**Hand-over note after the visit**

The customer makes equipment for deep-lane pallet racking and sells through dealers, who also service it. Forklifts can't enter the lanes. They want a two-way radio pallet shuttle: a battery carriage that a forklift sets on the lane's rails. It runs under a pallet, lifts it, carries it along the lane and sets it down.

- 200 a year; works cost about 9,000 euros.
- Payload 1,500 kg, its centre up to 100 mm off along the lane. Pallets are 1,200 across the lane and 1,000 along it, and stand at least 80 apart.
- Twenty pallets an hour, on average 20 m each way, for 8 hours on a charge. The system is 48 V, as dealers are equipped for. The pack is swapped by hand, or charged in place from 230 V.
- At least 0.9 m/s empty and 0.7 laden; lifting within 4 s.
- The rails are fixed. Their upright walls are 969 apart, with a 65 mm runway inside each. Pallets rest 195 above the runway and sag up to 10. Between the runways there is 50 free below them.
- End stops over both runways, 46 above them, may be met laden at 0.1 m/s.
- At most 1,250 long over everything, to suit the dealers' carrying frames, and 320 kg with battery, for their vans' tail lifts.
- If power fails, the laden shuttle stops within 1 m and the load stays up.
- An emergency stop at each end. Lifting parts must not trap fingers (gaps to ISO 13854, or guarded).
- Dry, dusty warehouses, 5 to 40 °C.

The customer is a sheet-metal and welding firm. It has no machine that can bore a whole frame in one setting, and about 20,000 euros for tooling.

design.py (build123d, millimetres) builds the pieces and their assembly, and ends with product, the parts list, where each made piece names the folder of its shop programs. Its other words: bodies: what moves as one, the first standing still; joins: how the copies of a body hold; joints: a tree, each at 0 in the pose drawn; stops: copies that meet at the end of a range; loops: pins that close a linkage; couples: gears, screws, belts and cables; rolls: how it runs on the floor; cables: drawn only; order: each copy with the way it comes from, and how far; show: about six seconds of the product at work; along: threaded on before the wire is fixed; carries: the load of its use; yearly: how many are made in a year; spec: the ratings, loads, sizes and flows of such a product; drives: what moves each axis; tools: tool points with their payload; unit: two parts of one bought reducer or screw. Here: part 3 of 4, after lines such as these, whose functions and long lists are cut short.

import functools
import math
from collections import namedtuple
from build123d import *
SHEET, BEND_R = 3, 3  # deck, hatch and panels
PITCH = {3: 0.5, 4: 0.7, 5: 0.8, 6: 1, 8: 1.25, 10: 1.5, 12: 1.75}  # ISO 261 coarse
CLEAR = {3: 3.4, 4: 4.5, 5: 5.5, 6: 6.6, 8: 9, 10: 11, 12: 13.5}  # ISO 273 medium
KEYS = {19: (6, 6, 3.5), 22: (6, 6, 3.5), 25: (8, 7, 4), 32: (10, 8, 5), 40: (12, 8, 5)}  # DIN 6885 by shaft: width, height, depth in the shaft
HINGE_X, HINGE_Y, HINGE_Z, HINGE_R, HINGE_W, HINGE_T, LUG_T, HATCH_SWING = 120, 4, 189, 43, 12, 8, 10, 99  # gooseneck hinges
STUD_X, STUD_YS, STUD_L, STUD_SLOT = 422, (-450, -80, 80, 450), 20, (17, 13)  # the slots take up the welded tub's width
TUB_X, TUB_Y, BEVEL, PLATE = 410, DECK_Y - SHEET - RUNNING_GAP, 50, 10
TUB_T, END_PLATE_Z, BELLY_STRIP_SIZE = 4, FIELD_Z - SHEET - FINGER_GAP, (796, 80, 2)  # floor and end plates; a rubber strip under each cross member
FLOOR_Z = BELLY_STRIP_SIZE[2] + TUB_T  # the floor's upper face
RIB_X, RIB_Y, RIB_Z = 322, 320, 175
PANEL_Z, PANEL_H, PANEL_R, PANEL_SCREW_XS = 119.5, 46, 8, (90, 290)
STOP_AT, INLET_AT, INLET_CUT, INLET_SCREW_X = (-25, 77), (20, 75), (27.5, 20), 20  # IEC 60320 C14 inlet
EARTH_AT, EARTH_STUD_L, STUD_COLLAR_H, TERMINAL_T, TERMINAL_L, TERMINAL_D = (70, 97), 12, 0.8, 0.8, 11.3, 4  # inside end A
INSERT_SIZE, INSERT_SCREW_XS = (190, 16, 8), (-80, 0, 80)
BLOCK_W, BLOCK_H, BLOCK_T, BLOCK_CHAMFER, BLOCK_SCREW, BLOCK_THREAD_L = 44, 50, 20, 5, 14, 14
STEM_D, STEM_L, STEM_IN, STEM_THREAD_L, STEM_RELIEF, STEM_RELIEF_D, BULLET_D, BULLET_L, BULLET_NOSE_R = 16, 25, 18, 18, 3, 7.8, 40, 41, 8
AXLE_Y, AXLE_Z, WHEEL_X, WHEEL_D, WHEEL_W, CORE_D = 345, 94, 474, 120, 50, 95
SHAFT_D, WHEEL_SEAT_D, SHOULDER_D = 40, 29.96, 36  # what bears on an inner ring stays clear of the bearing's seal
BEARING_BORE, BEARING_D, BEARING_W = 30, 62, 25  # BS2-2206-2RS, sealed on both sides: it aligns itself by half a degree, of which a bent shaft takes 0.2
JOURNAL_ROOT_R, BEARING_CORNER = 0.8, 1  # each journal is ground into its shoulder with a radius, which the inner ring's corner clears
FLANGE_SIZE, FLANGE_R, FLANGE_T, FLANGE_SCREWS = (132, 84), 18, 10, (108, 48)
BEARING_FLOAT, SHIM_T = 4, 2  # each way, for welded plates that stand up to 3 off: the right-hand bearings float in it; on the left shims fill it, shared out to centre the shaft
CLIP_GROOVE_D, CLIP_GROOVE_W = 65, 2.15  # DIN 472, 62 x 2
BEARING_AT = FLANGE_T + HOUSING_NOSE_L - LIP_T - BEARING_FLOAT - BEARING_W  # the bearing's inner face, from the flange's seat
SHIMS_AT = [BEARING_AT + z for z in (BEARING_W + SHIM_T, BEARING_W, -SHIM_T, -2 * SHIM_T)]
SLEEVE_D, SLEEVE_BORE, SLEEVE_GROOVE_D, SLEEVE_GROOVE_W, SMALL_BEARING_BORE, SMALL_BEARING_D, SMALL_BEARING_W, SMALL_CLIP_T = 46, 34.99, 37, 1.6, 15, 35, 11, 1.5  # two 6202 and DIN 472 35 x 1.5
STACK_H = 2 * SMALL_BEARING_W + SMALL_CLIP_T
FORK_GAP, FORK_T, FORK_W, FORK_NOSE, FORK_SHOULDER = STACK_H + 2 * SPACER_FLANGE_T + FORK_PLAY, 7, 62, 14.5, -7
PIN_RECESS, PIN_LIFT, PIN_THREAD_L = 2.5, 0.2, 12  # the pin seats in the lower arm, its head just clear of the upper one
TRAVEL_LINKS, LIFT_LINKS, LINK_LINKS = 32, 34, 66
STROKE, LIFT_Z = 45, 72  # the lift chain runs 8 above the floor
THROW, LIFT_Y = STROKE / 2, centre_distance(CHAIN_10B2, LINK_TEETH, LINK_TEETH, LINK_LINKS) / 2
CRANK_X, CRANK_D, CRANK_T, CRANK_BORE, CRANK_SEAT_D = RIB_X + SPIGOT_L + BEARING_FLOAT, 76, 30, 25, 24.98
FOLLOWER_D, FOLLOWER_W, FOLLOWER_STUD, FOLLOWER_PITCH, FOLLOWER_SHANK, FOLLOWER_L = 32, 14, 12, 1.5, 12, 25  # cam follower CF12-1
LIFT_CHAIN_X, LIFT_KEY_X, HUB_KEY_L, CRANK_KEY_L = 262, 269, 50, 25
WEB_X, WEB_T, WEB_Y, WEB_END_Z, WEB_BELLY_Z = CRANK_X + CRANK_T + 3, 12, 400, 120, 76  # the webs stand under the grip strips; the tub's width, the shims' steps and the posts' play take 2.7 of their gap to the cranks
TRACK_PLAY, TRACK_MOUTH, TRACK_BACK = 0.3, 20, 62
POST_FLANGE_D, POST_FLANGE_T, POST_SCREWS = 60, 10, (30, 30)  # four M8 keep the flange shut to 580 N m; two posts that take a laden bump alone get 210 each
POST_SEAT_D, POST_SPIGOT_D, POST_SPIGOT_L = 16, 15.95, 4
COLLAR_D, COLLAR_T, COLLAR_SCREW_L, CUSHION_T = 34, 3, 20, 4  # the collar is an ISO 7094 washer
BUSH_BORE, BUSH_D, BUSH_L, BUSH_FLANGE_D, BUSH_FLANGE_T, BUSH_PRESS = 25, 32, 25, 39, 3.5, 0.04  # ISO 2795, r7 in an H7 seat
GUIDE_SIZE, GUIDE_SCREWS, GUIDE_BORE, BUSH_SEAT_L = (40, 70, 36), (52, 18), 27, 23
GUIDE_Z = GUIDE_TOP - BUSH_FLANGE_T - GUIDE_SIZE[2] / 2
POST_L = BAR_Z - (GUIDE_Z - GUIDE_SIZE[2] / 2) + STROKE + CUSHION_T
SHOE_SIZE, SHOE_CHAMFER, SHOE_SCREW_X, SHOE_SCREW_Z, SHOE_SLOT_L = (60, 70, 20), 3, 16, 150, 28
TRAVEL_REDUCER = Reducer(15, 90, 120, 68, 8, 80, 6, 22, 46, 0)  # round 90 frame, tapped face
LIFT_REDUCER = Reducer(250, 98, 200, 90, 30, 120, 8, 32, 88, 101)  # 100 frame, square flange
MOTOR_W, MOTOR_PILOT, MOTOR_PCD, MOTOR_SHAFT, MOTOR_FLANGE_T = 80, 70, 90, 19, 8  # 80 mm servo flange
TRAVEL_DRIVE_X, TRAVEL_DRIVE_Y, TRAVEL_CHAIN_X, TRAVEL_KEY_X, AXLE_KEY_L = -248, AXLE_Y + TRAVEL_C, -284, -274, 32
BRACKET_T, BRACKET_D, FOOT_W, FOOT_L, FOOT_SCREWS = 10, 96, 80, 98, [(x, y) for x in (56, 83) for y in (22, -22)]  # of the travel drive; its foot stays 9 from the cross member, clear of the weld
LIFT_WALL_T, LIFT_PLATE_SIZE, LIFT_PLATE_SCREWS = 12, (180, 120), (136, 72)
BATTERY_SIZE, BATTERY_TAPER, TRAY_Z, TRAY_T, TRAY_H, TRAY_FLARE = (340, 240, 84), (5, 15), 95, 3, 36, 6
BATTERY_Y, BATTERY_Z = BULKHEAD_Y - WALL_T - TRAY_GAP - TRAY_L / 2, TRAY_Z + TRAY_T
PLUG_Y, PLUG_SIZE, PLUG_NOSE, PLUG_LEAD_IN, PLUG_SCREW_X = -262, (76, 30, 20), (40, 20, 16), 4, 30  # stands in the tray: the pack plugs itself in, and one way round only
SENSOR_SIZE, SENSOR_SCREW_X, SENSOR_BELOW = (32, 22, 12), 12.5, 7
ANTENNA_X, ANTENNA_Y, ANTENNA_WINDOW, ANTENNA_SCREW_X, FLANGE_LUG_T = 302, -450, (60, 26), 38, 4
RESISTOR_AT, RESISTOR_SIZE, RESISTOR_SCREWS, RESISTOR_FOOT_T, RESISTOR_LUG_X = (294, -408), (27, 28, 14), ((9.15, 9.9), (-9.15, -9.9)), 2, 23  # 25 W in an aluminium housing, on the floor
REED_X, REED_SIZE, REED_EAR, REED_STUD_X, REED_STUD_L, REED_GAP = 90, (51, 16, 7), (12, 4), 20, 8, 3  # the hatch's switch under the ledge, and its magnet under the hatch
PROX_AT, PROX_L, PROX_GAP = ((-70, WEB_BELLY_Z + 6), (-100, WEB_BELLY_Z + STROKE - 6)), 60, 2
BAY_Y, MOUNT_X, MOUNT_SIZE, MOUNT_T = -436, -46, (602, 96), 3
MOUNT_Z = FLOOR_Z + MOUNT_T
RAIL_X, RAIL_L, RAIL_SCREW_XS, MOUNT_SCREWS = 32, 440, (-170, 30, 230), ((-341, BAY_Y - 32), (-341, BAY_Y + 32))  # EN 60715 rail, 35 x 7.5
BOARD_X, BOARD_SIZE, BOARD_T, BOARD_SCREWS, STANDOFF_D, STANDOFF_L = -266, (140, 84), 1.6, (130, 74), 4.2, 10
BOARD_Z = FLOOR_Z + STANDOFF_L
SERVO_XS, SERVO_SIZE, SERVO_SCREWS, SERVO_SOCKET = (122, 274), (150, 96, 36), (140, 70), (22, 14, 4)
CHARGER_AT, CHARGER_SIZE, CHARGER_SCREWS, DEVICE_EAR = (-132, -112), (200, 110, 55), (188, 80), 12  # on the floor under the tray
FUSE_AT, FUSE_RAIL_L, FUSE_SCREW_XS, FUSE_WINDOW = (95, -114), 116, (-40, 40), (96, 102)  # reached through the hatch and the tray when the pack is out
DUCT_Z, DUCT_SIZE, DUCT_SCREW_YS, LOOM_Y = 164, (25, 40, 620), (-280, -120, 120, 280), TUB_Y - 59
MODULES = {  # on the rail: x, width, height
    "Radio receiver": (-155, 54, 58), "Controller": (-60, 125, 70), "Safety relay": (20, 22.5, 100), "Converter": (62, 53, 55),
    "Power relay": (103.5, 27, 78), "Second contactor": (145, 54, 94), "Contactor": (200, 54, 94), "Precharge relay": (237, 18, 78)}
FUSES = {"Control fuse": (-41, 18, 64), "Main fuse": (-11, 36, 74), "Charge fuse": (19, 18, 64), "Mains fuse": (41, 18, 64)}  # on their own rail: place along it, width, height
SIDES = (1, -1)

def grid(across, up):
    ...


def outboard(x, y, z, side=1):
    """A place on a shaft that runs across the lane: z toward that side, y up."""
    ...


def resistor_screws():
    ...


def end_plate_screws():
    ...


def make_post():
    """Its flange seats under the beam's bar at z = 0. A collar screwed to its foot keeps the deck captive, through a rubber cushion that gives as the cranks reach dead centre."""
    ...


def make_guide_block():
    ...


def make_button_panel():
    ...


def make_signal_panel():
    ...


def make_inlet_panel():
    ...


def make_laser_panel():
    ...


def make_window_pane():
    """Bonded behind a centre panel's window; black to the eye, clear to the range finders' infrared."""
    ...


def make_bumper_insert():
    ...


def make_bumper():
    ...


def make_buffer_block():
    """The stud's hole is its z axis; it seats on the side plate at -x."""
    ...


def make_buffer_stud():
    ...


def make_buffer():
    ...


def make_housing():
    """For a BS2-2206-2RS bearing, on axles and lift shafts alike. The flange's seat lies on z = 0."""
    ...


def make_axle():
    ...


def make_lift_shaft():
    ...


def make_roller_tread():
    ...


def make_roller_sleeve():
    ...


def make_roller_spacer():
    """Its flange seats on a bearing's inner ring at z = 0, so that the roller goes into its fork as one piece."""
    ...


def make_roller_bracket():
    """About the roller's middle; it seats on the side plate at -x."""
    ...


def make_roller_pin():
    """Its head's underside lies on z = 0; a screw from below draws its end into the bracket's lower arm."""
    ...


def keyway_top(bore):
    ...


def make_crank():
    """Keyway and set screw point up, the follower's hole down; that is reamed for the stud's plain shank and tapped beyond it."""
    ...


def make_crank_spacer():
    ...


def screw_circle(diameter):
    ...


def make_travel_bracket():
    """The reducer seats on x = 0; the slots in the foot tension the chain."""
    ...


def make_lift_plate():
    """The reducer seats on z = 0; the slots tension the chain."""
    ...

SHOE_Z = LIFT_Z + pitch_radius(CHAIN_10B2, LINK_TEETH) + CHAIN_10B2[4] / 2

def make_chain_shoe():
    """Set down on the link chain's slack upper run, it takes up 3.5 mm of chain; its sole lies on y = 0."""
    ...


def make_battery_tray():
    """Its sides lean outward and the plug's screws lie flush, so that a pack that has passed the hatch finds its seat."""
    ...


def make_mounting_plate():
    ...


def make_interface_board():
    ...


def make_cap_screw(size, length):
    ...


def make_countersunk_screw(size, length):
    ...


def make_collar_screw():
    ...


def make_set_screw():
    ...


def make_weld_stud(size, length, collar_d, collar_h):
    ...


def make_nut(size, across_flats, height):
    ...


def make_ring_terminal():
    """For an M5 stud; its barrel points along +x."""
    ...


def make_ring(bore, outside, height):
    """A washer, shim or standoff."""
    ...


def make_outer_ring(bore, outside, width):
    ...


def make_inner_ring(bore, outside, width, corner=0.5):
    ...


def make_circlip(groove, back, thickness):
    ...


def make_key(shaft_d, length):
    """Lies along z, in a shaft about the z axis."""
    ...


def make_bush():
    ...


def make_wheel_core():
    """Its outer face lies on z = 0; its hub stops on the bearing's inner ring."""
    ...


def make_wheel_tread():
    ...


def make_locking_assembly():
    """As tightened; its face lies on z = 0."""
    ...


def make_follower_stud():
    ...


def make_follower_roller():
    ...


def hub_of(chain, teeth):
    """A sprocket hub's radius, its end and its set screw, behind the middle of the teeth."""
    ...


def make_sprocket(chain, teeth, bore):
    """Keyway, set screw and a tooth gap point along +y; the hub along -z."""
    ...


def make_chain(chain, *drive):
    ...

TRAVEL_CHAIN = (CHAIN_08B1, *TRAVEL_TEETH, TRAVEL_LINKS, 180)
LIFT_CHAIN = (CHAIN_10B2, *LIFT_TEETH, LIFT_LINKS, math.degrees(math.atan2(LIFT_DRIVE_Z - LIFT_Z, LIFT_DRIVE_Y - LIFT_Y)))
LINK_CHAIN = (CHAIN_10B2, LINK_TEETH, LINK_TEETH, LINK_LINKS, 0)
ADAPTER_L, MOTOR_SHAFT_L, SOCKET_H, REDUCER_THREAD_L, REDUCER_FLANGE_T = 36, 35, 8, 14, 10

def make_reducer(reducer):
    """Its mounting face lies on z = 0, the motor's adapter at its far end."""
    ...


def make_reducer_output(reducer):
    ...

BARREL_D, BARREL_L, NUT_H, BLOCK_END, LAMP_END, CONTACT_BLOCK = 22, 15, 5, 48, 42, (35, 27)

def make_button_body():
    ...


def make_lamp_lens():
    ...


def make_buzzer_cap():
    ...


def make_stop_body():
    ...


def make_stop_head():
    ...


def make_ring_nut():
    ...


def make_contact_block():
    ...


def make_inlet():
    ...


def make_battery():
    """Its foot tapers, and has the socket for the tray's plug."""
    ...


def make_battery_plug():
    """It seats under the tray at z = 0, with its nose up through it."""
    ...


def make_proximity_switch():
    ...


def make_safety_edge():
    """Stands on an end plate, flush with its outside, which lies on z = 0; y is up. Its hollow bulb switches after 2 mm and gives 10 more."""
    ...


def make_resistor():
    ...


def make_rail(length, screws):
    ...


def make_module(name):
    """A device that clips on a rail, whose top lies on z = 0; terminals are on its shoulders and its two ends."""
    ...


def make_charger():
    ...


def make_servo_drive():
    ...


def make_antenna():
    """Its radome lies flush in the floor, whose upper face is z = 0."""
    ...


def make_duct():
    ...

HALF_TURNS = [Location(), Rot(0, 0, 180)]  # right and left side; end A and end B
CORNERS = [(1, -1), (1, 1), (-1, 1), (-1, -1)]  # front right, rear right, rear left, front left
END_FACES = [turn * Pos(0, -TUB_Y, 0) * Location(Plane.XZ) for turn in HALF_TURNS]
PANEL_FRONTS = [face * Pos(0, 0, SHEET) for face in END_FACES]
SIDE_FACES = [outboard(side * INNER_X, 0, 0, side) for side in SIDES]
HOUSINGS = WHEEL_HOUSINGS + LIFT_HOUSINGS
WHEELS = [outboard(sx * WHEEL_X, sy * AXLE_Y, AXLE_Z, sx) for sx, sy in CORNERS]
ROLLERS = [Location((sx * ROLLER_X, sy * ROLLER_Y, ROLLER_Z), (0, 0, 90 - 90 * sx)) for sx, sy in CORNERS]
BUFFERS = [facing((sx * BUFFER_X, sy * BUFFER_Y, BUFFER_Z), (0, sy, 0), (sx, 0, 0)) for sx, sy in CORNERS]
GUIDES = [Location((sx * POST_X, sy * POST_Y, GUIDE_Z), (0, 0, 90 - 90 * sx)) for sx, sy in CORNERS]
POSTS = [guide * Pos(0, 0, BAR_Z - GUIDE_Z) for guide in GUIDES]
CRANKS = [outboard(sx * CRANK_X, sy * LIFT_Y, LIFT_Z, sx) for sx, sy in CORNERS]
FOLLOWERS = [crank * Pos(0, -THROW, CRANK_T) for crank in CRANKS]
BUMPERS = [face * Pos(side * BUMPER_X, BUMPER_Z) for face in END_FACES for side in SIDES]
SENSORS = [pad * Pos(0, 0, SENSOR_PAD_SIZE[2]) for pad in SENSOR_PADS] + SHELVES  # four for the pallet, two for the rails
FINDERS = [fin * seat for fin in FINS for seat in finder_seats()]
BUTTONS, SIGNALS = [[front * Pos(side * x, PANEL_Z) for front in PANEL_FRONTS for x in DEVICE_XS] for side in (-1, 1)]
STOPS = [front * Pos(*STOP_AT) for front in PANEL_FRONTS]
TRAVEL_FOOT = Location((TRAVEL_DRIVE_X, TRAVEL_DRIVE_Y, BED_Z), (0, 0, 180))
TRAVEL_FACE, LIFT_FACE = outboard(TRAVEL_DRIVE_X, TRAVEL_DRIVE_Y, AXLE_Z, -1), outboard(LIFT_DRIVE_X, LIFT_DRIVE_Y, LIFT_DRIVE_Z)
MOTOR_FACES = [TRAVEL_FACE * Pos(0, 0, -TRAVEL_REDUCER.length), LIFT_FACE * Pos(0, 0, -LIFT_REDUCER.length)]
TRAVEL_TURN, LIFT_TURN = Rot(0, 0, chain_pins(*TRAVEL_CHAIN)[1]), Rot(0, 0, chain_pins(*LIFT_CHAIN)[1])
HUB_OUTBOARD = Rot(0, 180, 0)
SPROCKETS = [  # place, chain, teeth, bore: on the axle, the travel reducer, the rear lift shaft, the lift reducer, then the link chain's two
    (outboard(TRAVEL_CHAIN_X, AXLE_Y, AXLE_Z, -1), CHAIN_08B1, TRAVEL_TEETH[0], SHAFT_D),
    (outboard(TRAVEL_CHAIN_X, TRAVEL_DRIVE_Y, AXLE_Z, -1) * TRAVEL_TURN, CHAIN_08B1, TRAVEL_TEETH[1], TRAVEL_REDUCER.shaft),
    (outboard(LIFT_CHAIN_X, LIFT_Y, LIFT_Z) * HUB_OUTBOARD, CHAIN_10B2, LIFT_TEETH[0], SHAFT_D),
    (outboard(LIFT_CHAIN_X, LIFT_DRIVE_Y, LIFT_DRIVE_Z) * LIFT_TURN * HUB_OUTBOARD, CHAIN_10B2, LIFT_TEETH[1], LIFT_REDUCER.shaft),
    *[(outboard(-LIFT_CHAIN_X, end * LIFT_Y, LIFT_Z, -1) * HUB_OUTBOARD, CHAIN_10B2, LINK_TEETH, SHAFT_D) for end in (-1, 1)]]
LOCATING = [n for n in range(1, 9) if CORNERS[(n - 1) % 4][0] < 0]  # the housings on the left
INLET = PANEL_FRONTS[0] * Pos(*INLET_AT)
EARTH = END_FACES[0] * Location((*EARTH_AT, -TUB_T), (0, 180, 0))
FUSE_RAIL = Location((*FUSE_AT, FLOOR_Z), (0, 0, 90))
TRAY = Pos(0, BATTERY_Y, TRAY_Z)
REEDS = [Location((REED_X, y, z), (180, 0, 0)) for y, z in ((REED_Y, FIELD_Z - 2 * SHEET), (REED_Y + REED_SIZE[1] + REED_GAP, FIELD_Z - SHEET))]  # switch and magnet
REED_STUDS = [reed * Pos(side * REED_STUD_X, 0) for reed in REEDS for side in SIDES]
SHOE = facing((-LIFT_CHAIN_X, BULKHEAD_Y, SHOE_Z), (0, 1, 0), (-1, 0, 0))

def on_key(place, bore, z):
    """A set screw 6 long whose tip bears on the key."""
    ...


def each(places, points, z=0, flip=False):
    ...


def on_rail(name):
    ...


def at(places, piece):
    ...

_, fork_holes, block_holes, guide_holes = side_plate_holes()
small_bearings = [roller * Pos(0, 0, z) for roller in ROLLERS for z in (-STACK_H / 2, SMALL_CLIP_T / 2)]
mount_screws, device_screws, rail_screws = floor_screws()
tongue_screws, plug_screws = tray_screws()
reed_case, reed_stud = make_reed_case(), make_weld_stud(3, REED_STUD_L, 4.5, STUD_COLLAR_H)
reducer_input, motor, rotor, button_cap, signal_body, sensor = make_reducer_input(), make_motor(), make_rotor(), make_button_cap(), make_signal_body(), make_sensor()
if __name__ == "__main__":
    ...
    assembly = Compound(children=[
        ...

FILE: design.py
        *at(POSTS, make_post()),  # Post
        *at(each(POSTS, grid(*POST_SCREWS), PLATE), make_countersunk_screw(8, 20)),  # Post screw
        *at(each(POSTS, [(0, 0)], -POST_L), make_ring(BUSH_BORE, COLLAR_D, CUSHION_T)),  # Post cushion
        *at(each(POSTS, [(0, 0)], -POST_L, flip=True), make_ring(CLEAR[10], COLLAR_D, COLLAR_T)),  # Post collar
        *at(each(POSTS, [(0, 0)], -POST_L - COLLAR_T, flip=True), make_collar_screw()),  # Collar screw
        *at(GUIDES, make_guide_block()),  # Guide block
        *at(each(GUIDES, [(0, 0)], GUIDE_SIZE[2] / 2), make_bush()),  # Bush
        *at(each(SIDE_FACES, guide_holes, -GUIDE_SIZE[0], flip=True), make_cap_screw(8, 50)),  # Guide screw

        *at([outboard(0, end * AXLE_Y, AXLE_Z) for end in (-1, 1)], make_axle()),  # Axle
        *at([outboard(0, end * LIFT_Y, LIFT_Z) for end in (-1, 1)], make_lift_shaft()),  # Lift shaft
        *at(HOUSINGS, make_housing()),  # Housing
        *at(each(HOUSINGS, [(0, 0)], BEARING_AT), make_outer_ring(40, BEARING_D, BEARING_W)),  # Bearing outer
        *at(each(HOUSINGS, [(0, 0)], BEARING_AT), make_inner_ring(BEARING_BORE, 39.96, BEARING_W, BEARING_CORNER)),  # Bearing inner
        *at([HOUSINGS[n - 1] * Pos(0, 0, z) for n in LOCATING for z in SHIMS_AT], make_ring(50, BEARING_D - 0.1, SHIM_T)),  # Bearing shim
        *at(each(HOUSINGS, [(0, 0)], BEARING_AT - BEARING_FLOAT - 2), make_circlip(CLIP_GROOVE_D, 5.5, 2)),  # Bearing circlip
        *at(each(HOUSINGS, grid(*FLANGE_SCREWS), FLANGE_T), make_countersunk_screw(8, 20)),  # Housing screw
        *at(WHEELS, make_wheel_core()),  # Wheel core
        *at(WHEELS, make_wheel_tread()),  # Wheel tread
        *at(WHEELS, make_locking_assembly()),  # Locking assembly
        *at(ROLLERS, make_roller_bracket()),  # Roller bracket
        *at(each(SIDE_FACES, fork_holes, flip=True), make_cap_screw(6, 16)),  # Roller bracket screw
        *at(each(ROLLERS, [(0, 0)], FORK_GAP / 2 + FORK_T + PIN_LIFT), make_roller_pin()),  # Roller pin
        *at(each(ROLLERS, [(0, 0)], -FORK_GAP / 2 - FORK_T, flip=True), make_countersunk_screw(6, 12)),  # Pin screw
        *at(ROLLERS, make_roller_sleeve()),  # Roller sleeve
        *at(ROLLERS, make_roller_tread()),  # Roller tread
        *at(small_bearings, make_outer_ring(21.44, SMALL_BEARING_D, SMALL_BEARING_W)),  # Roller bearing outer
        *at(small_bearings, make_inner_ring(SMALL_BEARING_BORE, 21.4, SMALL_BEARING_W)),  # Roller bearing inner
        *at(each(ROLLERS, [(0, 0)], -SMALL_CLIP_T / 2), make_circlip(SLEEVE_GROOVE_D, 3.4, SMALL_CLIP_T)),  # Roller circlip
        *at([roller * Rot(flip, 0, 0) * Pos(0, 0, STACK_H / 2) for roller in ROLLERS for flip in (180, 0)], make_roller_spacer()),  # Roller spacer

        *at(CRANKS, make_crank()),  # Crank
        *at(CRANKS, make_crank_spacer()),  # Crank spacer
        *at(each(CRANKS, [(0, 0)], CRANK_T / 2 - 0.5), make_key(CRANK_BORE, CRANK_KEY_L)),  # Crank key
        *at(FOLLOWERS, make_follower_stud()),  # Follower stud
        *at(FOLLOWERS, make_follower_roller()),  # Follower roller
        outboard(TRAVEL_KEY_X, AXLE_Y, AXLE_Z) * make_key(SHAFT_D, AXLE_KEY_L),  # Axle key-1
        *at([outboard(sx * LIFT_KEY_X, sy * LIFT_Y, LIFT_Z) for sx, sy in CORNERS[1:]], make_key(SHAFT_D, HUB_KEY_L)),  # Sprocket key
        SPROCKETS[0][0] * make_sprocket(*SPROCKETS[0][1:]),  # Axle sprocket-1
        SPROCKETS[1][0] * make_sprocket(*SPROCKETS[1][1:]),  # Travel pinion-1
        SPROCKETS[2][0] * make_sprocket(*SPROCKETS[2][1:]),  # Lift sprocket-1
        SPROCKETS[3][0] * make_sprocket(*SPROCKETS[3][1:]),  # Lift pinion-1
        *at([sprocket[0] for sprocket in SPROCKETS[4:]], make_sprocket(*SPROCKETS[4][1:])),  # Link sprocket
        *at([on_key(crank, CRANK_BORE, CRANK_T / 2) for crank in CRANKS] + [on_key(place, bore, hub_of(chain, teeth)[2]) for place, chain, teeth, bore in SPROCKETS], make_set_screw()),  # Set screw
        SPROCKETS[0][0] * make_chain(*TRAVEL_CHAIN),  # Travel chain-1
        SPROCKETS[2][0] * HUB_OUTBOARD * make_chain(*LIFT_CHAIN),  # Lift chain-1
        SPROCKETS[5][0] * HUB_OUTBOARD * make_chain(*LINK_CHAIN),  # Link chain-1
        SHOE * make_chain_shoe(),  # Chain shoe-1
        *at(each([SHOE], [(side * SHOE_SCREW_X, SHOE_SCREW_Z - SHOE_Z) for side in SIDES], SHOE_SIZE[2]), make_ring(6.4, 12, 1.6)),  # Shoe washer
        *at(each([SHOE], [(side * SHOE_SCREW_X, SHOE_SCREW_Z - SHOE_Z) for side in SIDES], SHOE_SIZE[2] + 1.6), make_cap_screw(6, 30)),  # Shoe screw

        TRAVEL_FOOT * make_travel_bracket(),  # Travel bracket-1
        *at(each([TRAVEL_FOOT], FOOT_SCREWS, BRACKET_T), make_ring(8.4, 16, 1.6)),  # Travel washer
        *at(each([TRAVEL_FOOT], FOOT_SCREWS, BRACKET_T + 1.6), make_cap_screw(8, 22)),  # Travel slot screw
        TRAVEL_FACE * make_reducer(TRAVEL_REDUCER),  # Travel reducer-1
        TRAVEL_FACE * TRAVEL_TURN * make_reducer_output(TRAVEL_REDUCER),  # Travel output-1
        MOTOR_FACES[0] * reducer_input,  # Travel input-1
        *at(each([TRAVEL_FACE], screw_circle(TRAVEL_REDUCER.circle), BRACKET_T), make_cap_screw(6, 20)),  # Travel reducer screw
        MOTOR_FACES[0] * motor,  # Travel motor-1
        MOTOR_FACES[0] * rotor,  # Travel rotor-1
        LIFT_FACE * make_lift_plate(),  # Lift plate-1
        *at(each([LIFT_FACE], grid(*LIFT_PLATE_SCREWS), flip=True), make_ring(13, 24, 2.5)),  # Lift washer
        *at(each([LIFT_FACE], grid(*LIFT_PLATE_SCREWS), -2.5, flip=True), make_cap_screw(12, 25)),  # Lift slot screw
        LIFT_FACE * make_reducer(LIFT_REDUCER),  # Lift reducer-1
        LIFT_FACE * LIFT_TURN * make_reducer_output(LIFT_REDUCER),  # Lift output-1
        MOTOR_FACES[1] * reducer_input,  # Lift input-1
        *at(each([LIFT_FACE], screw_circle(LIFT_REDUCER.circle), -REDUCER_FLANGE_T, flip=True), make_ring(8.4, 16, 1.6)),  # Lift reducer washer
        *at(each([LIFT_FACE], screw_circle(LIFT_REDUCER.circle), -REDUCER_FLANGE_T - 1.6, flip=True), make_cap_screw(8, 20)),  # Lift reducer screw
        MOTOR_FACES[1] * motor,  # Lift motor-1
        MOTOR_FACES[1] * rotor,  # Lift rotor-1
        *at(each(MOTOR_FACES, screw_circle(MOTOR_PCD), -MOTOR_FLANGE_T, flip=True), make_cap_screw(6, 20)),  # Motor screw

        *at(each(BUFFERS, [(0, 0)], -BLOCK_T / 2), make_buffer_block()),  # Buffer block
        *at(each(SIDE_FACES, block_holes, flip=True), make_cap_screw(8, 20)),  # Block screw
        *at(BUFFERS, make_buffer_stud()),  # Buffer stud
        *at(BUFFERS, make_buffer()),  # Buffer
        *at(BUMPERS, make_bumper()),  # Bumper
        *at(BUMPERS, make_bumper_insert()),  # Bumper insert
        *at(each(BUMPERS, [(x, 0) for x in INSERT_SCREW_XS], -TUB_T, flip=True), make_cap_screw(6, 10)),  # Bumper screw
        *at(END_FACES, make_button_panel()),  # Button panel
        *at(END_FACES, make_signal_panel()),  # Signal panel
        END_FACES[0] * make_inlet_panel(),  # Inlet panel-1
        END_FACES[1] * make_laser_panel(),  # Laser panel-1
        *at(each(END_FACES, [(0, PANEL_Z)], -SHEET), make_window_pane()),  # Window pane
        *at(each(PANEL_FRONTS, end_plate_screws()), make_countersunk_screw(4, 8)),  # Panel screw
        *at(BUTTONS, make_button_body()),  # Button body
        *at(BUTTONS[1::2], button_cap),  # On button
        *at(BUTTONS[::2], button_cap),  # Off button
        *at(SIGNALS[::2], signal_body),  # Lamp body
        *at(SIGNALS[::2], make_lamp_lens()),  # Lamp lens
        *at(SIGNALS[1::2], signal_body),  # Buzzer body
        *at(SIGNALS[1::2], make_buzzer_cap()),  # Buzzer cap
        *at(STOPS, make_stop_body()),  # Stop body
        *at(STOPS, make_stop_head()),  # Stop head
        *at(BUTTONS + STOPS + SIGNALS, make_ring_nut()),  # Ring nut
        *at(BUTTONS + STOPS, make_contact_block()),  # Contact block
        INLET * make_inlet(),  # Inlet-1
        *at(each([INLET], [(side * INLET_SCREW_X, 0) for side in SIDES], 3), make_countersunk_screw(3, 6)),  # Inlet screw
        EARTH * make_weld_stud(5, EARTH_STUD_L, 6.5, STUD_COLLAR_H),  # Earth stud-1
        EARTH * Pos(0, 0, STUD_COLLAR_H) * make_ring_terminal(),  # Earth terminal-1
        EARTH * Pos(0, 0, STUD_COLLAR_H + TERMINAL_T) * make_ring(5.3, 10, 1),  # Earth washer-1
        EARTH * Pos(0, 0, STUD_COLLAR_H + TERMINAL_T + 1) * make_nut(5, 8, 4.7),  # Earth nut-1

        *at(SENSORS, sensor),  # Photo sensor
        *at(FINDERS, sensor),  # Range finder
        *at(each(SENSORS + FINDERS, [(side * SENSOR_SCREW_X, 0) for side in SIDES], SENSOR_SIZE[2]), make_cap_screw(3, 16)),  # Sensor screw
        *at([outboard(PROX_GAP - WEB_X, y, z) for y, z in PROX_AT], make_proximity_switch()),  # Proximity switch
        *at([outboard(-RIB_X, y, z) for y, z in PROX_AT], make_nut(12, 18, 6)),  # Switch nut
        *at(each(END_FACES, [(0, END_PLATE_Z)]), make_safety_edge()),  # Safety edge
        REEDS[0] * reed_case,  # Hatch switch-1
        REEDS[1] * reed_case,  # Hatch magnet-1
        *at(REED_STUDS[:2], reed_stud),  # Ledge stud
        *at(REED_STUDS[2:], reed_stud),  # Hatch stud
        *at(each(REED_STUDS, [(0, 0)], REED_EAR[1]), make_ring(3.2, 7, 0.5)),  # Interlock washer
        *at(each(REED_STUDS, [(0, 0)], REED_EAR[1] + 0.5), make_nut(3, 5.5, 2.4)),  # Interlock nut
        TRAY * make_battery_tray(),  # Battery tray-1
        *at(each([TRAY], tongue_screws, TRAY_T), make_ring(4.3, 9, 0.8)),  # Tray washer
        *at(each([TRAY], tongue_screws, TRAY_T + 0.8), make_cap_screw(4, 12)),  # Tray screw
        *at(each([TRAY], plug_screws, TRAY_T), make_countersunk_screw(4, 10)),  # Plug screw
        Pos(0, BATTERY_Y, BATTERY_Z) * make_battery(),  # Battery-1
        Pos(0, PLUG_Y, TRAY_Z) * make_battery_plug(),  # Battery plug-1
        Pos(*CHARGER_AT, FLOOR_Z) * make_charger(),  # Charger-1
        FUSE_RAIL * make_rail(FUSE_RAIL_L, FUSE_SCREW_XS),  # Fuse rail-1
        *at([Pos(x, y, FLOOR_Z + 1) for x, y in rail_screws], make_cap_screw(4, 6)),  # Rail screw
        Pos(MOUNT_X, BAY_Y, FLOOR_Z) * make_mounting_plate(),  # Mounting plate-1
        Pos(RAIL_X, BAY_Y, MOUNT_Z) * make_rail(RAIL_L, [x - RAIL_X for x in RAIL_SCREW_XS]),  # Rail-1
        Pos(ANTENNA_X, ANTENNA_Y, FLOOR_Z) * make_antenna(),  # Antenna-1
        *at([Pos(x, y, MOUNT_Z) for x, y in MOUNT_SCREWS], make_ring(4.3, 9, 0.8)),  # Floor washer
        *at([Pos(x, y, MOUNT_Z + 0.8 if (x, y) in MOUNT_SCREWS else FLOOR_Z + FLANGE_LUG_T) for x, y in mount_screws + device_screws], make_cap_screw(4, 8)),  # Floor screw
        *at(each([Pos(BOARD_X, BAY_Y)], grid(*BOARD_SCREWS), FLOOR_Z), make_ring(3, STANDOFF_D, STANDOFF_L)),  # Standoff
        Pos(BOARD_X, BAY_Y, BOARD_Z) * make_interface_board(),  # Interface board-1
        *at(each([Pos(BOARD_X, BAY_Y)], grid(*BOARD_SCREWS), BOARD_Z + BOARD_T), make_cap_screw(3, 6)),  # Board screw
        on_rail("Radio receiver") * make_module("Radio receiver"),  # Radio receiver-1
        on_rail("Controller") * make_module("Controller"),  # Controller-1
        on_rail("Safety relay") * make_module("Safety relay"),  # Safety relay-1
        on_rail("Converter") * make_module("Converter"),  # Converter-1
        on_rail("Control fuse") * make_module("Control fuse"),  # Control fuse-1
        on_rail("Charge fuse") * make_module("Charge fuse"),  # Charge fuse-1
        on_rail("Main fuse") * make_module("Main fuse"),  # Main fuse-1
        on_rail("Mains fuse") * make_module("Mains fuse"),  # Mains fuse-1
        on_rail("Power relay") * make_module("Power relay"),  # Power relay-1
        *at([on_rail("Contactor"), on_rail("Second contactor")], make_module("Contactor")),  # Contactor
        on_rail("Precharge relay") * make_module("Precharge relay"),  # Precharge relay-1
        Pos(*RESISTOR_AT, FLOOR_Z) * make_resistor(),  # Precharge resistor-1
        *at([Pos(x, y, FLOOR_Z + RESISTOR_FOOT_T) for x, y in resistor_screws()], make_cap_screw(3, 6)),  # Resistor screw
        *at([Pos(x, -BAY_Y, FLOOR_Z) for x in SERVO_XS], make_servo_drive()),  # Servo drive
        *at([turn * Pos(-RIB_X, 0, DUCT_Z) for turn in HALF_TURNS], make_duct()),  # Duct
        *at([turn * outboard(1.5 - RIB_X, y, DUCT_Z) for turn in HALF_TURNS for y in DUCT_SCREW_YS], make_cap_screw(4, 10)),  # Duct screw
    ])


# ---------------------------------------------------------------- product

def copies(name, *numbers):
    return [f"{name}-{n}" for n in numbers]


def run_of(name, first, count):
    return copies(name, *range(first, first + count))


def made(name, material, finish, **more):
    return {name: {"folder": name.lower().replace(" ", "_"), "material": material, "finish": finish, **more}}


def bought(name, what, finish=None, material=None, grams=None, threads=None, **more):
    entry = {"bought": what, "finish": finish, "material": material, "grams": grams, "threads": threads, **more}
    return {name: {key: value for key, value in entry.items() if value}}


def thread(male, d, start, end, pitch=None):
    return {"male": male, "d": d, "pitch": pitch or PITCH[d], "from": list(start), "to": list(end)}


def barrel(length):
    return [thread(True, BARREL_D, (0, 0, -0.5), (0, 0, -length), 1.5)]


def sprocket_entry(name, index, size, grams):
    _, chain, teeth, bore = SPROCKETS[index]
    hub, _, z = hub_of(chain, teeth)
    return bought(name, f"sprocket {size}, {teeth} teeth, bore {bore}, keyway {KEYS[bore][0]} in line with a tooth gap", "steel", "steel C45", grams, [thread(False, 6, (0, hub, z), (0, keyway_top(bore), z))])


def drive_entries(name, reducer, kind, reducer_grams, output_grams, motor, motor_grams):
    what = f"planetary reducer {reducer.ratio}:1, {kind}"
    holes = [thread(False, reducer.screw, (x, y, 0), (x, y, -REDUCER_THREAD_L)) for x, y in screw_circle(reducer.circle) if not reducer.flange]
    holes += [thread(False, 6, (x, y, -reducer.length), (x, y, REDUCER_THREAD_L - reducer.length)) for x, y in screw_circle(MOTOR_PCD)]
    return {**bought(f"{name} reducer", what, "blackened steel", "steel", reducer_grams - output_grams - 170, holes), **bought(f"{name} output", what, "steel", "steel", output_grams),
            **bought(f"{name} input", what, "steel", "steel", 170), **bought(f"{name} motor", motor, "black paint", "aluminium", motor_grams - 800), **bought(f"{name} rotor", motor, "steel", "steel", 800)}


S235, GREY, YELLOW, ZINC, BLACK = "mild steel S235", "#8f8c89 paint", "#ffcd1e paint", "zinc steel", "blackened steel"

BUTTON, LAMP, BUZZER = "push button 22 mm, momentary, flush, metal bezel", "signal lamp 22 mm, LED, 24 V, red", "signal buzzer 22 mm, piezo, 24 V, 80 dB"
STOP, BATTERY = "emergency stop button 22 mm, 40 mm head, twist release", "lithium battery pack 48 V 30 Ah in a steel case, drop-in, with protection board, thermistor and a floating blind-mate socket"
FOLLOWER, BEARING = "cam follower CF12-1, needle bearing, sealed, crowned, 32 x 14", "sealed spherical roller bearing BS2-2206-2RS, self-aligning, contact seals on both sides, greased for life, 30 x 62 x 25, 60 kN static"
SMALL_BEARING = "sealed deep groove ball bearing 6202-2RS/C3, 15 x 35 x 11"  # both rings are pressed, which takes up normal clearance
WHEEL = "drive wheel 120 x 50, cast NDI polyurethane 93 Shore A on a steel core, tread ground true, bored 30 and 55, 600 kg at 4 km/h"  # it carries 445 kg, and 555 with the pallet 100 off
PIECES = [
    *[made(name, S235, GREY) for name in ("Floor", "Side plate", "End plate", "Cross member", "Bulkhead", "Tray wall", "Travel bed", "Lift wall", "Sensor pad", "Sensor shelf", "Sensor fin", "Beam bar")],
    *[made(name, S235, YELLOW) for name in ("Deck", "End skirt", "Apron", "Ledge", "Hinge lug")], *[made(name, "aluminium 5052-H32", YELLOW) for name in ("Hatch", "Hinge arm")],
    *[made(name, S235, ZINC) for name in ("Guide block", "Roller sleeve", "Roller bracket", "Crank spacer", "Lift plate", "Bumper insert")], made("Travel bracket", "structural steel S355", ZINC),
    *[made(name, "rubber NBR", "#464646 rubber") for name in ("Belly strip", "Deck pad", "Grip strip")],
    *[made(name, "aluminium 5052-H32", "#f2f4f6 paint") for name in ("Button panel", "Signal panel", "Inlet panel", "Laser panel")],
    *[made(name, "galvanised steel DX51D", ZINC) for name in ("Battery tray", "Mounting plate")],
    made("Rib", S235, GREY, threads=[thread(False, 12, (y, z, PLATE), (y, z, 0), 1) for y, z in PROX_AT]),
    made("Beam web", "wear steel 450 HB", GREY), made("Post", "steel C45", "chrome"), made("Housing", "ductile iron", ZINC),
    made("Axle", "alloy steel 42CrMo4", BLACK), made("Lift shaft", "alloy steel 42CrMo4", BLACK),  # these and the cranks from bar that is bought quenched and tempered
    made("Crank", "alloy steel 42CrMo4", BLACK, threads=[thread(False, FOLLOWER_STUD, (0, -THROW, CRANK_T - FOLLOWER_SHANK), (0, -THROW, 0), FOLLOWER_PITCH)]),
    made("Chain shoe", "acetal (POM)", "white plastic"), made("Interface board", "FR4", "green plastic"),
    made("Roller tread", "TPU", "#d9d7cc plastic"),
    made("Roller pin", "steel C45", ZINC), made("Roller spacer", "free-cutting steel 11SMnPb30", BLACK), made("Window pane", "acrylic", "#080808 plastic"),
    made("Buffer block", S235, BLACK, threads=[thread(False, 10, (0, 0, BLOCK_T / 2), (0, 0, -BLOCK_T / 2))]),
    made("Buffer stud", "free-cutting steel 11SMnPb30", BLACK, threads=[thread(True, 10, (0, 0, -STEM_RELIEF), (0, 0, -STEM_THREAD_L))]),
    made("Buffer", "rubber NR", "#1e1e1e plastic"), made("Bumper", "rubber NR", "#4a4c4c rubber"),

    # Screws of the drives are class 12.9. All screws and studs of running gear, lift and buffers, and the followers' studs, go in with medium threadlocker.
    *[bought(name, what) for name, what in {
        "Guide screw": "ISO4762 M8x50", "Roller bracket screw": "ISO4762 M6x16", "Pin screw": "ISO10642 M6x12", "Earth nut": "ISO4032 M5", "Earth washer": "ISO7089 M5", "Floor washer": "ISO7089 M4",
        "Set screw": "ISO4026 M6x6", "Shoe washer": "ISO7089 M6", "Shoe screw": "ISO4762 M6x30", "Travel washer": "ISO7089 M8", "Travel slot screw": "ISO4762 M8x22",
        "Travel reducer screw": "ISO4762 M6x20", "Lift washer": "ISO7089 M12", "Lift slot screw": "ISO4762 M12x25", "Lift reducer washer": "ISO7089 M8", "Lift reducer screw": "ISO4762 M8x20",
        "Motor screw": "ISO4762 M6x20", "Block screw": "ISO4762 M8x20", "Bumper screw": "ISO4762 M6x10", "Inlet screw": "ISO10642 M3x6", "Sensor screw": "ISO4762 M3x16", "Switch nut": "ISO4035 M12x1",
        "Plug screw": "ISO10642 M4x10", "Rail screw": "ISO4762 M4x6", "Floor screw": "ISO4762 M4x8", "Standoff": "STANDOFF M3x10", "Board screw": "ISO4762 M3x6", "Duct screw": "ISO4762 M4x10",
        "Tray screw": "ISO4762 M4x12", "Tray washer": "ISO7089 M4", "Post screw": "ISO10642 M8x20", "Interlock washer": "ISO7089 M3", "Interlock nut": "ISO4032 M3", "Resistor screw": "ISO4762 M3x6"}.items()],
    bought("Housing screw", "ISO10642 M8x20", BLACK), bought("Panel screw", "ISO10642 M4x8", "#606060 paint"),
    bought("Wheel core", WHEEL, ZINC, "steel C45", 1780), bought("Wheel tread", WHEEL, "#d8941e plastic", "polyurethane", 265),
    bought("Collar screw", "low head cap screw DIN 7984 M10 x 20, class 8.8", BLACK, "steel, class 8.8", 18, [thread(True, 10, (0, 0, 0), (0, 0, -COLLAR_SCREW_L))]),
    bought("Post collar", "extra large washer ISO 7094 M10, 11 x 34 x 3", ZINC, "steel", 19), bought("Post cushion", "rubber washer 25 x 34 x 4, NBR 60 Shore A", "black rubber", "rubber NBR", 2),
    bought("Hinge pin", "shoulder screw ISO 7379 6 x 10, M5, 12.9", BLACK, "steel", 6, [thread(True, 5, (0, 0, 0), (0, 0, -9.5))]),
    bought("Deck stud", "weld stud M8 x 20, ISO 13918 PD, steel 4.8", "steel", S235, 9, [thread(True, 8, (0, 0, 9), (0, 0, STUD_L))]),
    bought("Earth stud", "weld stud M5 x 12, ISO 13918 PT, steel 4.8, coppered", "copper", S235, 2, [thread(True, 5, (0, 0, 1.5), (0, 0, EARTH_STUD_L))]),
    bought("Ledge stud", "weld stud M3 x 8, ISO 13918 PT, steel 4.8, coppered", "copper", S235, 0.5, [thread(True, 3, (0, 0, 1.5), (0, 0, REED_STUD_L))]),
    bought("Hatch stud", "weld stud M3 x 8, ISO 13918 PT, aluminium AlMg3", "aluminium", "aluminium 5052-H32", 0.2, [thread(True, 3, (0, 0, 1.5), (0, 0, REED_STUD_L))]),
    bought("Earth terminal", "crimp ring terminal M5, 1.5-2.5 mm2", "tin", "copper", 0.8),
    bought("Deck nut", "serrated flange nut M8, class 8, zinc plated, DIN 6923", ZINC, "steel, class 8", 8, [thread(False, 8, (0, 0, 0), (0, 0, 8))]),
    bought("Pull", "recessed pull 93 x 56, snap-in", "#eef1f8 plastic", "ABS", 28),
    bought("Bush", "flanged sintered bush 25 x 32 x 25, flange 39 x 3.5", "bronze", "sintered bronze SINT-A50, oil-soaked", 61),
    bought("Bearing outer", BEARING, "steel", "bearing steel 100Cr6", 240), bought("Bearing inner", BEARING, "steel", "bearing steel 100Cr6", 100),
    bought("Roller bearing outer", SMALL_BEARING, "steel", "bearing steel 100Cr6", 31), bought("Roller bearing inner", SMALL_BEARING, "steel", "bearing steel 100Cr6", 14),
    bought("Bearing circlip", "bore circlip DIN 472 62 x 2, groove 65 x 2.15", BLACK, "spring steel", 12, flexible=True),
    bought("Roller circlip", "bore circlip DIN 472 35 x 1.5, groove 37 x 1.6", BLACK, "spring steel", 3, flexible=True),
    bought("Bearing shim", "shim ring DIN 988 50 x 62 x 2", "steel", "steel", 16),
    bought("Locking assembly", "keyless locking assembly 30 x 55, taper clamp with its screws, 530 N m", "#6f7c76 paint", "steel", 300),
    bought("Crank key", "parallel key DIN6885 A 8 x 7 x 25", "steel", "steel C45", 10), bought("Axle key", "parallel key DIN6885 A 12 x 8 x 32", "steel", "steel C45", 22),
    bought("Sprocket key", "parallel key DIN6885 A 12 x 8 x 50", "steel", "steel C45", 36),
    bought("Follower stud", FOLLOWER, "steel", "bearing steel 100Cr6", 50, [thread(True, FOLLOWER_STUD, (0, 0, -FOLLOWER_SHANK), (0, 0, -FOLLOWER_L), FOLLOWER_PITCH)]), bought("Follower roller", FOLLOWER, "steel", "bearing steel 100Cr6", 55),
    sprocket_entry("Axle sprocket", 0, "08B-1", 470), sprocket_entry("Travel pinion", 1, "08B-1", 380), sprocket_entry("Lift sprocket", 2, "10B-2", 1200),
    sprocket_entry("Lift pinion", 3, "10B-2", 590), sprocket_entry("Link sprocket", 4, "10B-2", 820),
    bought("Travel chain", f"roller chain 08B-1, simplex, {TRAVEL_LINKS} pitches", "grey steel", "steel", 280),
    bought("Lift chain", f"roller chain 10B-2, duplex, {LIFT_LINKS} pitches", "grey steel", "steel", 980),
    bought("Link chain", f"roller chain 10B-2, duplex, {LINK_LINKS} pitches", "grey steel", "steel", 1900),
    drive_entries("Travel", TRAVEL_REDUCER, "90 frame, 2 stages, 130 N m, 3.2 kN radial", 4400, 450,
                  "brushless servo motor 80 mm, 48 V 600 W, 1.9 N m, 3000 rpm, with encoder, thermistor and 24 V spring brake of 3.2 N m", 3400),
    drive_entries("Lift", LIFT_REDUCER, "100 frame, 3 stages, 330 N m rated and 590 peak, taper roller output bearings, 9 kN radial rated and 15 peak", 10500, 1500,
                  "brushless servo motor 80 mm, 48 V 500 W, 1.6 N m, 3000 rpm, with encoder and 24 V spring brake of 3.2 N m", 3300),
    bought("Button body", BUTTON, "stainless steel", "stainless steel", 20, barrel(BARREL_L)), bought("On button", BUTTON, "#1ee61e plastic", "PC", 2), bought("Off button", BUTTON, "#f01e23 plastic", "PC", 2),
    bought("Lamp body", LAMP, "#55585a plastic", "PA6", 14, barrel(27)), bought("Lamp lens", LAMP, "#f01e23 plastic", "PC", 4),
    bought("Buzzer body", BUZZER, "#55585a plastic", "PA6", 16, barrel(27)), bought("Buzzer cap", BUZZER, "#f01e23 plastic", "PC", 4),
    bought("Stop body", STOP, "#55585a plastic", "PA6", 16, barrel(BARREL_L)), bought("Stop head", STOP, "#f01e23 plastic", "PA6", 12),
    bought("Ring nut", "ring nut M22 x 1.5 for panel devices", "grey plastic", "PA6", 2, [thread(False, BARREL_D, (0, 0, -SHEET), (0, 0, -SHEET - NUT_H), 1.5)]),
    bought("Contact block", "clip-on contact block, two contacts, 60 V 3 A, screw terminals", "grey plastic", "PA6", 28),
    bought("Range finder", "range finder, infrared time of flight, eye-safe class 1, 24 V 40 mA, 0.05 to 3 m, analogue output", "black plastic", "PBT", 25),
    bought("Inlet", "mains inlet IEC 60320 C14, screwed, 250 V 10 A, with insulating boot", "#9a9c9e plastic", "PA6", 12),
    bought("Charger", "sealed battery charger, 230 V AC to 54.6 V 8 A, isolated, fanless, with over-voltage and thermal cut-outs and a drive-inhibit contact", "black anodised aluminium", "aluminium", 1600),
    bought("Photo sensor", "photoelectric sensor, laser spot, background suppression, 24 V, PNP", "black plastic", "PBT", 25),
    bought("Proximity switch", "inductive proximity switch M12 x 1, 24 V, PNP, 4 mm", "nickel", "brass", 30, [thread(True, 12, (0, 0, 0), (0, 0, PROX_L), 1)]),
    bought("Battery", BATTERY, "#28508c paint", "steel", 14900),
    bought("Battery plug", "blind-mate battery connector, shrouded, 75 A with charge and signal pins", "#c0281e plastic", "PC", 100,
           [thread(False, 4, (side * PLUG_SCREW_X, 0, 0), (side * PLUG_SCREW_X, 0, -PLUG_SIZE[2] / 2)) for side in SIDES]),
    bought("Fuse rail", "top-hat rail EN 60715, 35 x 7.5, short", ZINC, "steel", 38),
    bought("Rail", "top-hat rail EN 60715, 35 x 7.5", ZINC, "steel", 140), bought("Duct", "wiring duct 25 x 40, open side", "grey plastic", "PVC", 140),
    bought("Servo drive", "servo drive 48 V DC, 20 A, 60 A peak, 24 V logic supply, brake output, quick-stop input, two-channel safe torque off, CANopen", "black anodised aluminium", "aluminium", 600),
    bought("Antenna", "flush antenna 433 MHz, flanged radome, coaxial lead", "black plastic", "ABS", 35),
    bought("Radio receiver", "radio transceiver 433 MHz, 24 V 1 W, RS-485, rail clip", "dark grey plastic", "PC", 180),
    bought("Controller", "compact PLC 24 V 8 W, 18 inputs, 4 analogue inputs, 12 relay outputs, CANopen, rail clip", "#3c5a64 plastic", "PC", 420),
    bought("Safety relay", "safety relay 24 V 2 W, two channels with cross-fault detection, two instant and two delayed contacts, monitored reset with feedback loop, rail clip", "yellow plastic", "PC", 190),
    bought("Converter", "DC/DC converter 48 V to 24 V, 100 W, rail clip", "grey plastic", "PC", 260),
    bought("Power relay", "DC relay, two contacts 60 V 10 A, coil 48 V 1 W, rail clip", "grey plastic", "PC", 110),
    bought("Control fuse", "fuse holder with 4 A fuse, rail clip", "white plastic", "PA6", 70), bought("Charge fuse", "fuse holder with 16 A fuse, rail clip", "white plastic", "PA6", 70),
    bought("Main fuse", "fuse holder with 40 A fuse, rail clip", "white plastic", "PA6", 210), bought("Mains fuse", "fuse holder with 6 A 250 V fuse, finger-safe, rail clip", "white plastic", "PA6", 70),
    bought("Contactor", "DC contactor 48 V 80 A with a mirror contact, coil 24 V 5 W, rail clip", "dark grey plastic", "PA6", 520),
    bought("Precharge relay", "DC relay, one contact 60 V 10 A, coil 24 V 1 W, rail clip", "grey plastic", "PC", 80),
    bought("Precharge resistor", "wire-wound resistor 22 ohm, aluminium housed, size HS25", "gold anodised aluminium", "aluminium", 16),
    bought("Safety edge", "pressure-sensitive safety edge 8 x 20, four-wire, 24 V, ISO 13856-2, with a self-adhesive leg, made up to length", "black rubber", "rubber EPDM", 130),
    bought("Hatch switch", "coded magnetic safety switch 51 x 16 x 7, two reed contacts, 24 V 0.1 A, on within 5 mm and off beyond 14, with a flexing lead", "#c0281e plastic", "PBT", 12),
    bought("Hatch magnet", "coded actuator 51 x 16 x 7 for a magnetic guard interlock", "#c0281e plastic", "PBT", 10)]

FOUR = (1, 2, 3, 4)
FRONT, REAR = (1, 4), (2, 3)
ON_RAIL, ON_FUSE_RAIL = (["Contactor-2" if name == "Second contactor" else f"{name}-1" for name in names] for names in (MODULES, FUSES))


def on_axle(corners):
    return [copy for name in ("Bearing inner", "Wheel core", "Wheel tread", "Locking assembly") for copy in copies(name, *corners)]


def on_lift_shaft(corners):
    return [copy for name in ("Crank", "Crank spacer", "Crank key", "Follower stud", "Set screw") for copy in copies(name, *corners)] + copies("Bearing inner", *[n + 4 for n in corners])


BODIES = {
    "chassis": ["Floor-1"],  # with the buttons' caps, which move inside their units, and the chains, which run on their sprockets
    "deck": ["Deck-1", "Ledge-1", "Hatch switch-1", *[copy for name, count in (
        ("End skirt", 2), ("Apron", 2), ("Grip strip", 2), ("Hinge lug", 2), ("Hinge pin", 2), ("Deck stud", 8), ("Deck nut", 8), ("Ledge stud", 2), ("Interlock washer", 2), ("Interlock nut", 2),
        ("Beam web", 2), ("Beam bar", 2), ("Post", 4), ("Post screw", 16), ("Post cushion", 4), ("Post collar", 4), ("Collar screw", 4)) for copy in run_of(name, 1, count)]],
    "hatch": ["Hatch-1", "Hinge arm-1", "Hinge arm-2", "Pull-1", "Hatch magnet-1", *copies("Hatch stud", 1, 2), *copies("Interlock washer", 3, 4), *copies("Interlock nut", 3, 4)],
    "front axle": ["Axle-1", *on_axle(FRONT)],
    "rear axle": ["Axle-2", "Axle key-1", "Axle sprocket-1", "Set screw-5", *on_axle(REAR)],
    "travel pinion": ["Travel output-1", "Travel pinion-1", "Set screw-6"], "travel rotor": ["Travel rotor-1", "Travel input-1"],
    "front lift shaft": ["Lift shaft-1", "Link sprocket-1", "Sprocket key-3", "Set screw-9", *on_lift_shaft(FRONT)],
    "rear lift shaft": ["Lift shaft-2", "Lift sprocket-1", "Link sprocket-2", "Sprocket key-1", "Sprocket key-2", "Set screw-7", "Set screw-10", *on_lift_shaft(REAR)],
    "lift pinion": ["Lift output-1", "Lift pinion-1", "Set screw-8"], "lift rotor": ["Lift rotor-1", "Lift input-1"],
    **{f"guide roller {n}": [f"Roller sleeve-{n}", f"Roller tread-{n}", f"Roller circlip-{n}", *run_of("Roller bearing outer", 2 * n - 1, 2)] for n in FOUR},
    **{f"crank roller {n}": [f"Follower roller-{n}"] for n in FOUR}}

JOINS = [  # the tub, deck, hatch and beams are MIG weldments, long seams stitched from both sides in turn; the deck's studs are drawn-arc welded, the small ones by capacitor discharge
    *[["Floor-1", copy, "weld"] for copy in ("Bulkhead-1", "Tray wall-1", "Travel bed-1", "Lift wall-1")],
    ["Lift wall-1", "Bulkhead-1", "weld"], ["Lift wall-1", "Cross member-2", "weld"], ["Travel bed-1", "Cross member-2", "weld"], ["Tray wall-1", "Cross member-1", "weld"],
    *[["Floor-1", f"{name}-{n}", "weld"] for name in ("Side plate", "End plate", "Cross member", "Rib") for n in (1, 2)],
    *[[f"{a}-{m}", f"{b}-{n}", "weld"] for a, b in (("Side plate", "End plate"), ("Side plate", "Cross member"), ("Rib", "Cross member")) for m in (1, 2) for n in (1, 2)],
    *[["Bulkhead-1", f"{name}-{n}", "weld"] for name in ("Side plate", "Rib") for n in (1, 2)],
    *[[f"Sensor pad-{n}", plate, "weld"] for n, plate in enumerate(copies("End plate", 1, 2, 2, 1), 1)], ["Earth stud-1", "End plate-1", "weld"],
    *[join for n, panel in ((1, "Inlet panel-1"), (2, "Laser panel-1")) for join in (
        [f"Sensor shelf-{n}", f"Side plate-{3 - n}", "weld"], [f"Sensor fin-{n}", f"End plate-{n}", "weld"], [f"Window pane-{n}", panel, "glue"])],
    *[["Deck-1", copy, "weld"] for copy in ["Ledge-1", *copies("End skirt", 1, 2), *copies("Apron", 1, 2), *copies("Hinge lug", 1, 2), *run_of("Deck stud", 1, 8)]],
    *[join for n in (1, 2) for join in (["Hatch-1", f"Hinge arm-{n}", "weld"], [f"Beam web-{n}", f"Beam bar-{n}", "weld"], ["Floor-1", f"Belly strip-{n}", "glue"], ["Deck-1", f"Grip strip-{n}", "glue"])],
    *[join for n in (1, 2) for join in (["Ledge-1", f"Ledge stud-{n}", "weld"], ["Hatch-1", f"Hatch stud-{n}", "weld"], [f"Safety edge-{n}", f"End plate-{n}", "glue"])],
    *[join for n in FOUR for join in (
        [f"Deck pad-{n}", "Floor-1", "glue"], [f"Post cushion-{n}", f"Post collar-{n}", "glue"], [f"Roller tread-{n}", f"Roller sleeve-{n}", "overmould"],
        [f"Buffer-{n}", f"Buffer stud-{n}", "overmould"], [f"Bumper-{n}", f"Bumper insert-{n}", "overmould"], [f"Standoff-{n}", "Mounting plate-1", "press"],
        [f"Locking assembly-{n}", f"Wheel core-{n}", "clamp"], [f"Locking assembly-{n}", f"Axle-{1 + (n in REAR)}", "clamp"],  # its own screws draw its slit taper rings tight on both
        [f"Bush-{n}", f"Guide block-{n}", "press"], [f"Bearing inner-{n}", f"Axle-{1 + (n in REAR)}", "press"], [f"Bearing inner-{n + 4}", f"Lift shaft-{1 + (n in REAR)}", "press"])],
    *[join for n in range(1, 9) for join in ([f"Roller spacer-{n}", f"Roller bearing inner-{n}", "press"], [f"Roller bearing outer-{n}", f"Roller sleeve-{(n + 1) // 2}", "press"], [f"Bearing circlip-{n}", f"Housing-{n}", "snap"])],
    *[[f"Contact block-{n}", body, "clamp"] for n, body in enumerate(run_of("Button body", 1, 4) + copies("Stop body", 1, 2), 1)],  # the buttons' leads end on these
    *[[copy, "Rail-1", "snap"] for copy in ON_RAIL], *[[copy, "Fuse rail-1", "snap"] for copy in ON_FUSE_RAIL],
    ["Pull-1", "Hatch-1", "snap"], ["Battery-1", "Battery tray-1", "rests"]]


def hinge(name, place, moves=None, on="chassis", axis=(1, 0, 0), **more):
    return {"name": name, "type": "hinge", "on": on, "moves": moves or name, "at": list(place), "axis": list(axis), **more}


JOINTS = [
    hinge("travel", (0, AXLE_Y, AXLE_Z), "rear axle"), hinge("front axle", (0, -AXLE_Y, AXLE_Z)),
    hinge("travel pinion", TRAVEL_FACE.position), hinge("travel rotor", MOTOR_FACES[0].position),
    hinge("lift crank", (0, LIFT_Y, LIFT_Z), "rear lift shaft", range=[0, 180]), hinge("front lift shaft", (0, -LIFT_Y, LIFT_Z)),
    hinge("lift pinion", LIFT_FACE.position), hinge("lift rotor", MOTOR_FACES[1].position),
    {"name": "lift", "type": "slide", "on": "chassis", "moves": "deck", "at": [0, 0, GUIDE_Z], "axis": [0, 0, 1], "range": [0, STROKE]},
    hinge("hatch", (0, HINGE_Y, HINGE_Z), on="deck", axis=(-1, 0, 0), range=[0, HATCH_SWING], holds_by="hand"),
    *[hinge(f"guide roller {n}", ROLLERS[n - 1].position, axis=(0, 0, 1)) for n in FOUR],
    *[hinge(f"crank roller {n}", (FOLLOWERS[n - 1] * Pos(0, 0, FOLLOWER_W / 2)).position, on="rear lift shaft" if n in REAR else "front lift shaft") for n in FOUR]]

UP, DOWN = (0, 0, 1), (0, 0, -1)


def put(names, way=UP, travel=260):
    return {"put": [names] if isinstance(names, str) else names, "from": list(way), "travel": travel}


def group(name, first, *steps):
    return {"group": name, "steps": [{"put": [first] if isinstance(first, str) else first}, *steps]}


def by_side(name, count, travel, inward=False):
    """The right-hand copies from the right and the left-hand ones from the left, or both from inside."""
    return [put(run_of(name, 1 + k * count, count), (-side if inward else side, 0, 0), travel) for k, side in enumerate(SIDES)]


def housing_group(n, way):
    bearing = [put([f"Bearing outer-{n}", f"Bearing inner-{n}"], way, 40)]
    if n in LOCATING:
        shims = [put(shim, way, 45) for shim in run_of("Bearing shim", 4 * LOCATING.index(n) + 1, 4)]
        bearing = [*shims[:2], *bearing, *shims[2:]]
    return group(f"housing {n}", f"Housing-{n}", *bearing, put(f"Bearing circlip-{n}", way, 20))


def lift_shaft_steps(n, corners, sprockets):
    steps = [put([key for _, key, _, _ in sprockets], UP, 20)]
    for sprocket, _, screw, side in sprockets:
        steps += [put(sprocket, (side, 0, 0), 160), put(screw, UP, 40)]
    for k in corners:
        way = (CORNERS[k - 1][0], 0, 0)
        steps += [put(f"@housing {k + 4}", way, 80), put(f"Crank spacer-{k}", way, 50), put(f"Crank key-{k}", UP, 20), put(f"Crank-{k}", way, 40), put(f"Set screw-{k}", UP, 40), put([f"Follower stud-{k}", f"Follower roller-{k}"], way, 35)]
    return [*[housing_group(k + 4, (CORNERS[k - 1][0], 0, 0)) for k in corners], group(f"lift shaft {n}", f"Lift shaft-{n}", *steps), put(f"@lift shaft {n}"),
            *[put(run_of("Housing screw", 4 * k + 13, 4), (-CORNERS[k - 1][0], 0, 0), 25) for k in corners]]


def drive_steps(name, carrier, side, reducer_screws_from, slot_screws_from, set_screw, motor_screw, turn):
    out, back = (side, 0, 0), (-side, 0, 0)
    washers = [{"put": run_of("Lift reducer washer", k, 2), "path": [[-10, 0, 0], [0, 60 * end, 0]]} for k, end in ((1, 1), (3, -1)) if name == "Lift"]
    return [group(f"{name} drive", carrier, put(copies(f"{name} reducer", 1) + [f"{name} output-1", f"{name} input-1"], back, 100),
                  *washers, *[put(run_of(f"{name} reducer screw", k, 2), reducer_screws_from, 35) for k in (1, 3)],
                  put([f"{name} motor-1", f"{name} rotor-1"], back, 45), put(run_of("Motor screw", motor_screw, 4), back, 30), put(f"{name} pinion-1", out, 60),
                  put(f"Set screw-{set_screw}", (turn * Pos(0, 1, 0)).position - turn.position, 30)),
            put(f"@{name} drive"), put(run_of(f"{name} washer", 1, 4), slot_screws_from, 10), put(run_of(f"{name} slot screw", 1, 4), slot_screws_from, 30), {"put": [f"{name} chain-1"], "in_place": "opened"}]


def guide_steps(n):
    return [group(f"collar {n}", f"Post collar-{n}", put(f"Post cushion-{n}", UP, 10)),
            group(f"guide {n}", f"Guide block-{n}", put(f"Bush-{n}", UP, 30), put(f"Post-{n}", UP, 100), put(f"@collar {n}", DOWN, 10), put(f"Collar screw-{n}", DOWN, 25)),
            {"put": [f"@guide {n}"], "path": [[0, 0, -POST_SPIGOT_L - 1], [-70 * CORNERS[n - 1][0], 0, 0], [0, 0, 220]]}, put(run_of("Post screw", 4 * n - 3, 4), UP, 30)]


def roller_bearing_group(n, way):
    """The spacer is pressed into the loose bearing, whose inner ring stands on a hollow anvil: no force passes the balls."""
    return group(f"roller bearing {n}", [f"Roller bearing outer-{n}", f"Roller bearing inner-{n}"], put(f"Roller spacer-{n}", way, 15))


def corner_steps(n):
    sx, sy = CORNERS[n - 1]
    bearings = ((2 * n - 1, DOWN), (2 * n, UP))
    return [
        put([f"Wheel core-{n}", f"Wheel tread-{n}"], (sx, 0, 0), 70), put(f"Locking assembly-{n}", (sx, 0, 0), 35),
        *[roller_bearing_group(k, way) for k, way in bearings],
        group(f"roller {n}", f"Roller sleeve-{n}", put(f"Roller tread-{n}", UP, 30), put(f"Roller circlip-{n}", UP, 20),
              *[put(f"@roller bearing {k}", way, 20) for k, way in bearings]),  # pressed up to the circlip by a tube on the outer ring, clear of the spacer's flange
        put(f"@roller {n}", (sx, 0, 0), 60), put(f"Roller pin-{n}", UP, 50), put(f"Pin screw-{n}", DOWN, 15),
        group(f"buffer {n}", f"Buffer stud-{n}", put(f"Buffer-{n}", (0, sy, 0), 25)), put(f"@buffer {n}", (0, sy, 0), 30)]


def end_steps(n):
    out, back = (0, 2 * n - 3, 0), (0, 3 - 2 * n, 0)
    pair, centre = (2 * n - 1, 2 * n), ("Inlet panel-1", "Laser panel-1")[n - 1]
    inlet = [put("Inlet-1", out, 30), put(copies("Inlet screw", 1, 2), out, 12)] * (n == 1)
    return [
        group(f"button panel {n}", f"Button panel-{n}", put([f"Button body-{pair[0]}", f"Off button-{n}"], out, 20), put([f"Button body-{pair[1]}", f"On button-{n}"], out, 20),
              put(copies("Ring nut", *pair), back, 20), put(copies("Contact block", *pair), back, 12)),
        group(f"signal panel {n}", f"Signal panel-{n}", put([f"Lamp body-{n}", f"Lamp lens-{n}"], out, 50), put([f"Buzzer body-{n}", f"Buzzer cap-{n}"], out, 50), put(run_of("Ring nut", 2 * n + 5, 2), back, 50)),
        group(f"centre panel {n}", centre, put(f"Window pane-{n}", back, 10), *inlet, put([f"Stop body-{n}", f"Stop head-{n}"], out, 20), put(f"Ring nut-{n + 4}", back, 20), put(f"Contact block-{n + 4}", back, 12)),
        *[put(f"@{name} panel {n}", out, 60) for name in ("button", "signal", "centre")], put(run_of("Panel screw", 8 * n - 7, 8), out, 12)]


def sensor_steps():
    names = run_of("Photo sensor", 1, len(SENSORS)) + run_of("Range finder", 1, len(FINDERS))
    ways = [[round(v) for v in Plane(seat).z_dir] for seat in SENSORS + FINDERS]
    return [step for k, (name, way) in enumerate(zip(names, ways)) for step in (put(name, way, 15), put(run_of("Sensor screw", 2 * k + 1, 2), way, 20))]


def interlock_steps(case, first):
    return [put(case, DOWN, 15), *[put(run_of(name, first, 2), DOWN, 10) for name in ("Interlock washer", "Interlock nut")]]


SLIDE_ON = FOLLOWER_D / 2 + TRACK_MOUTH + 2
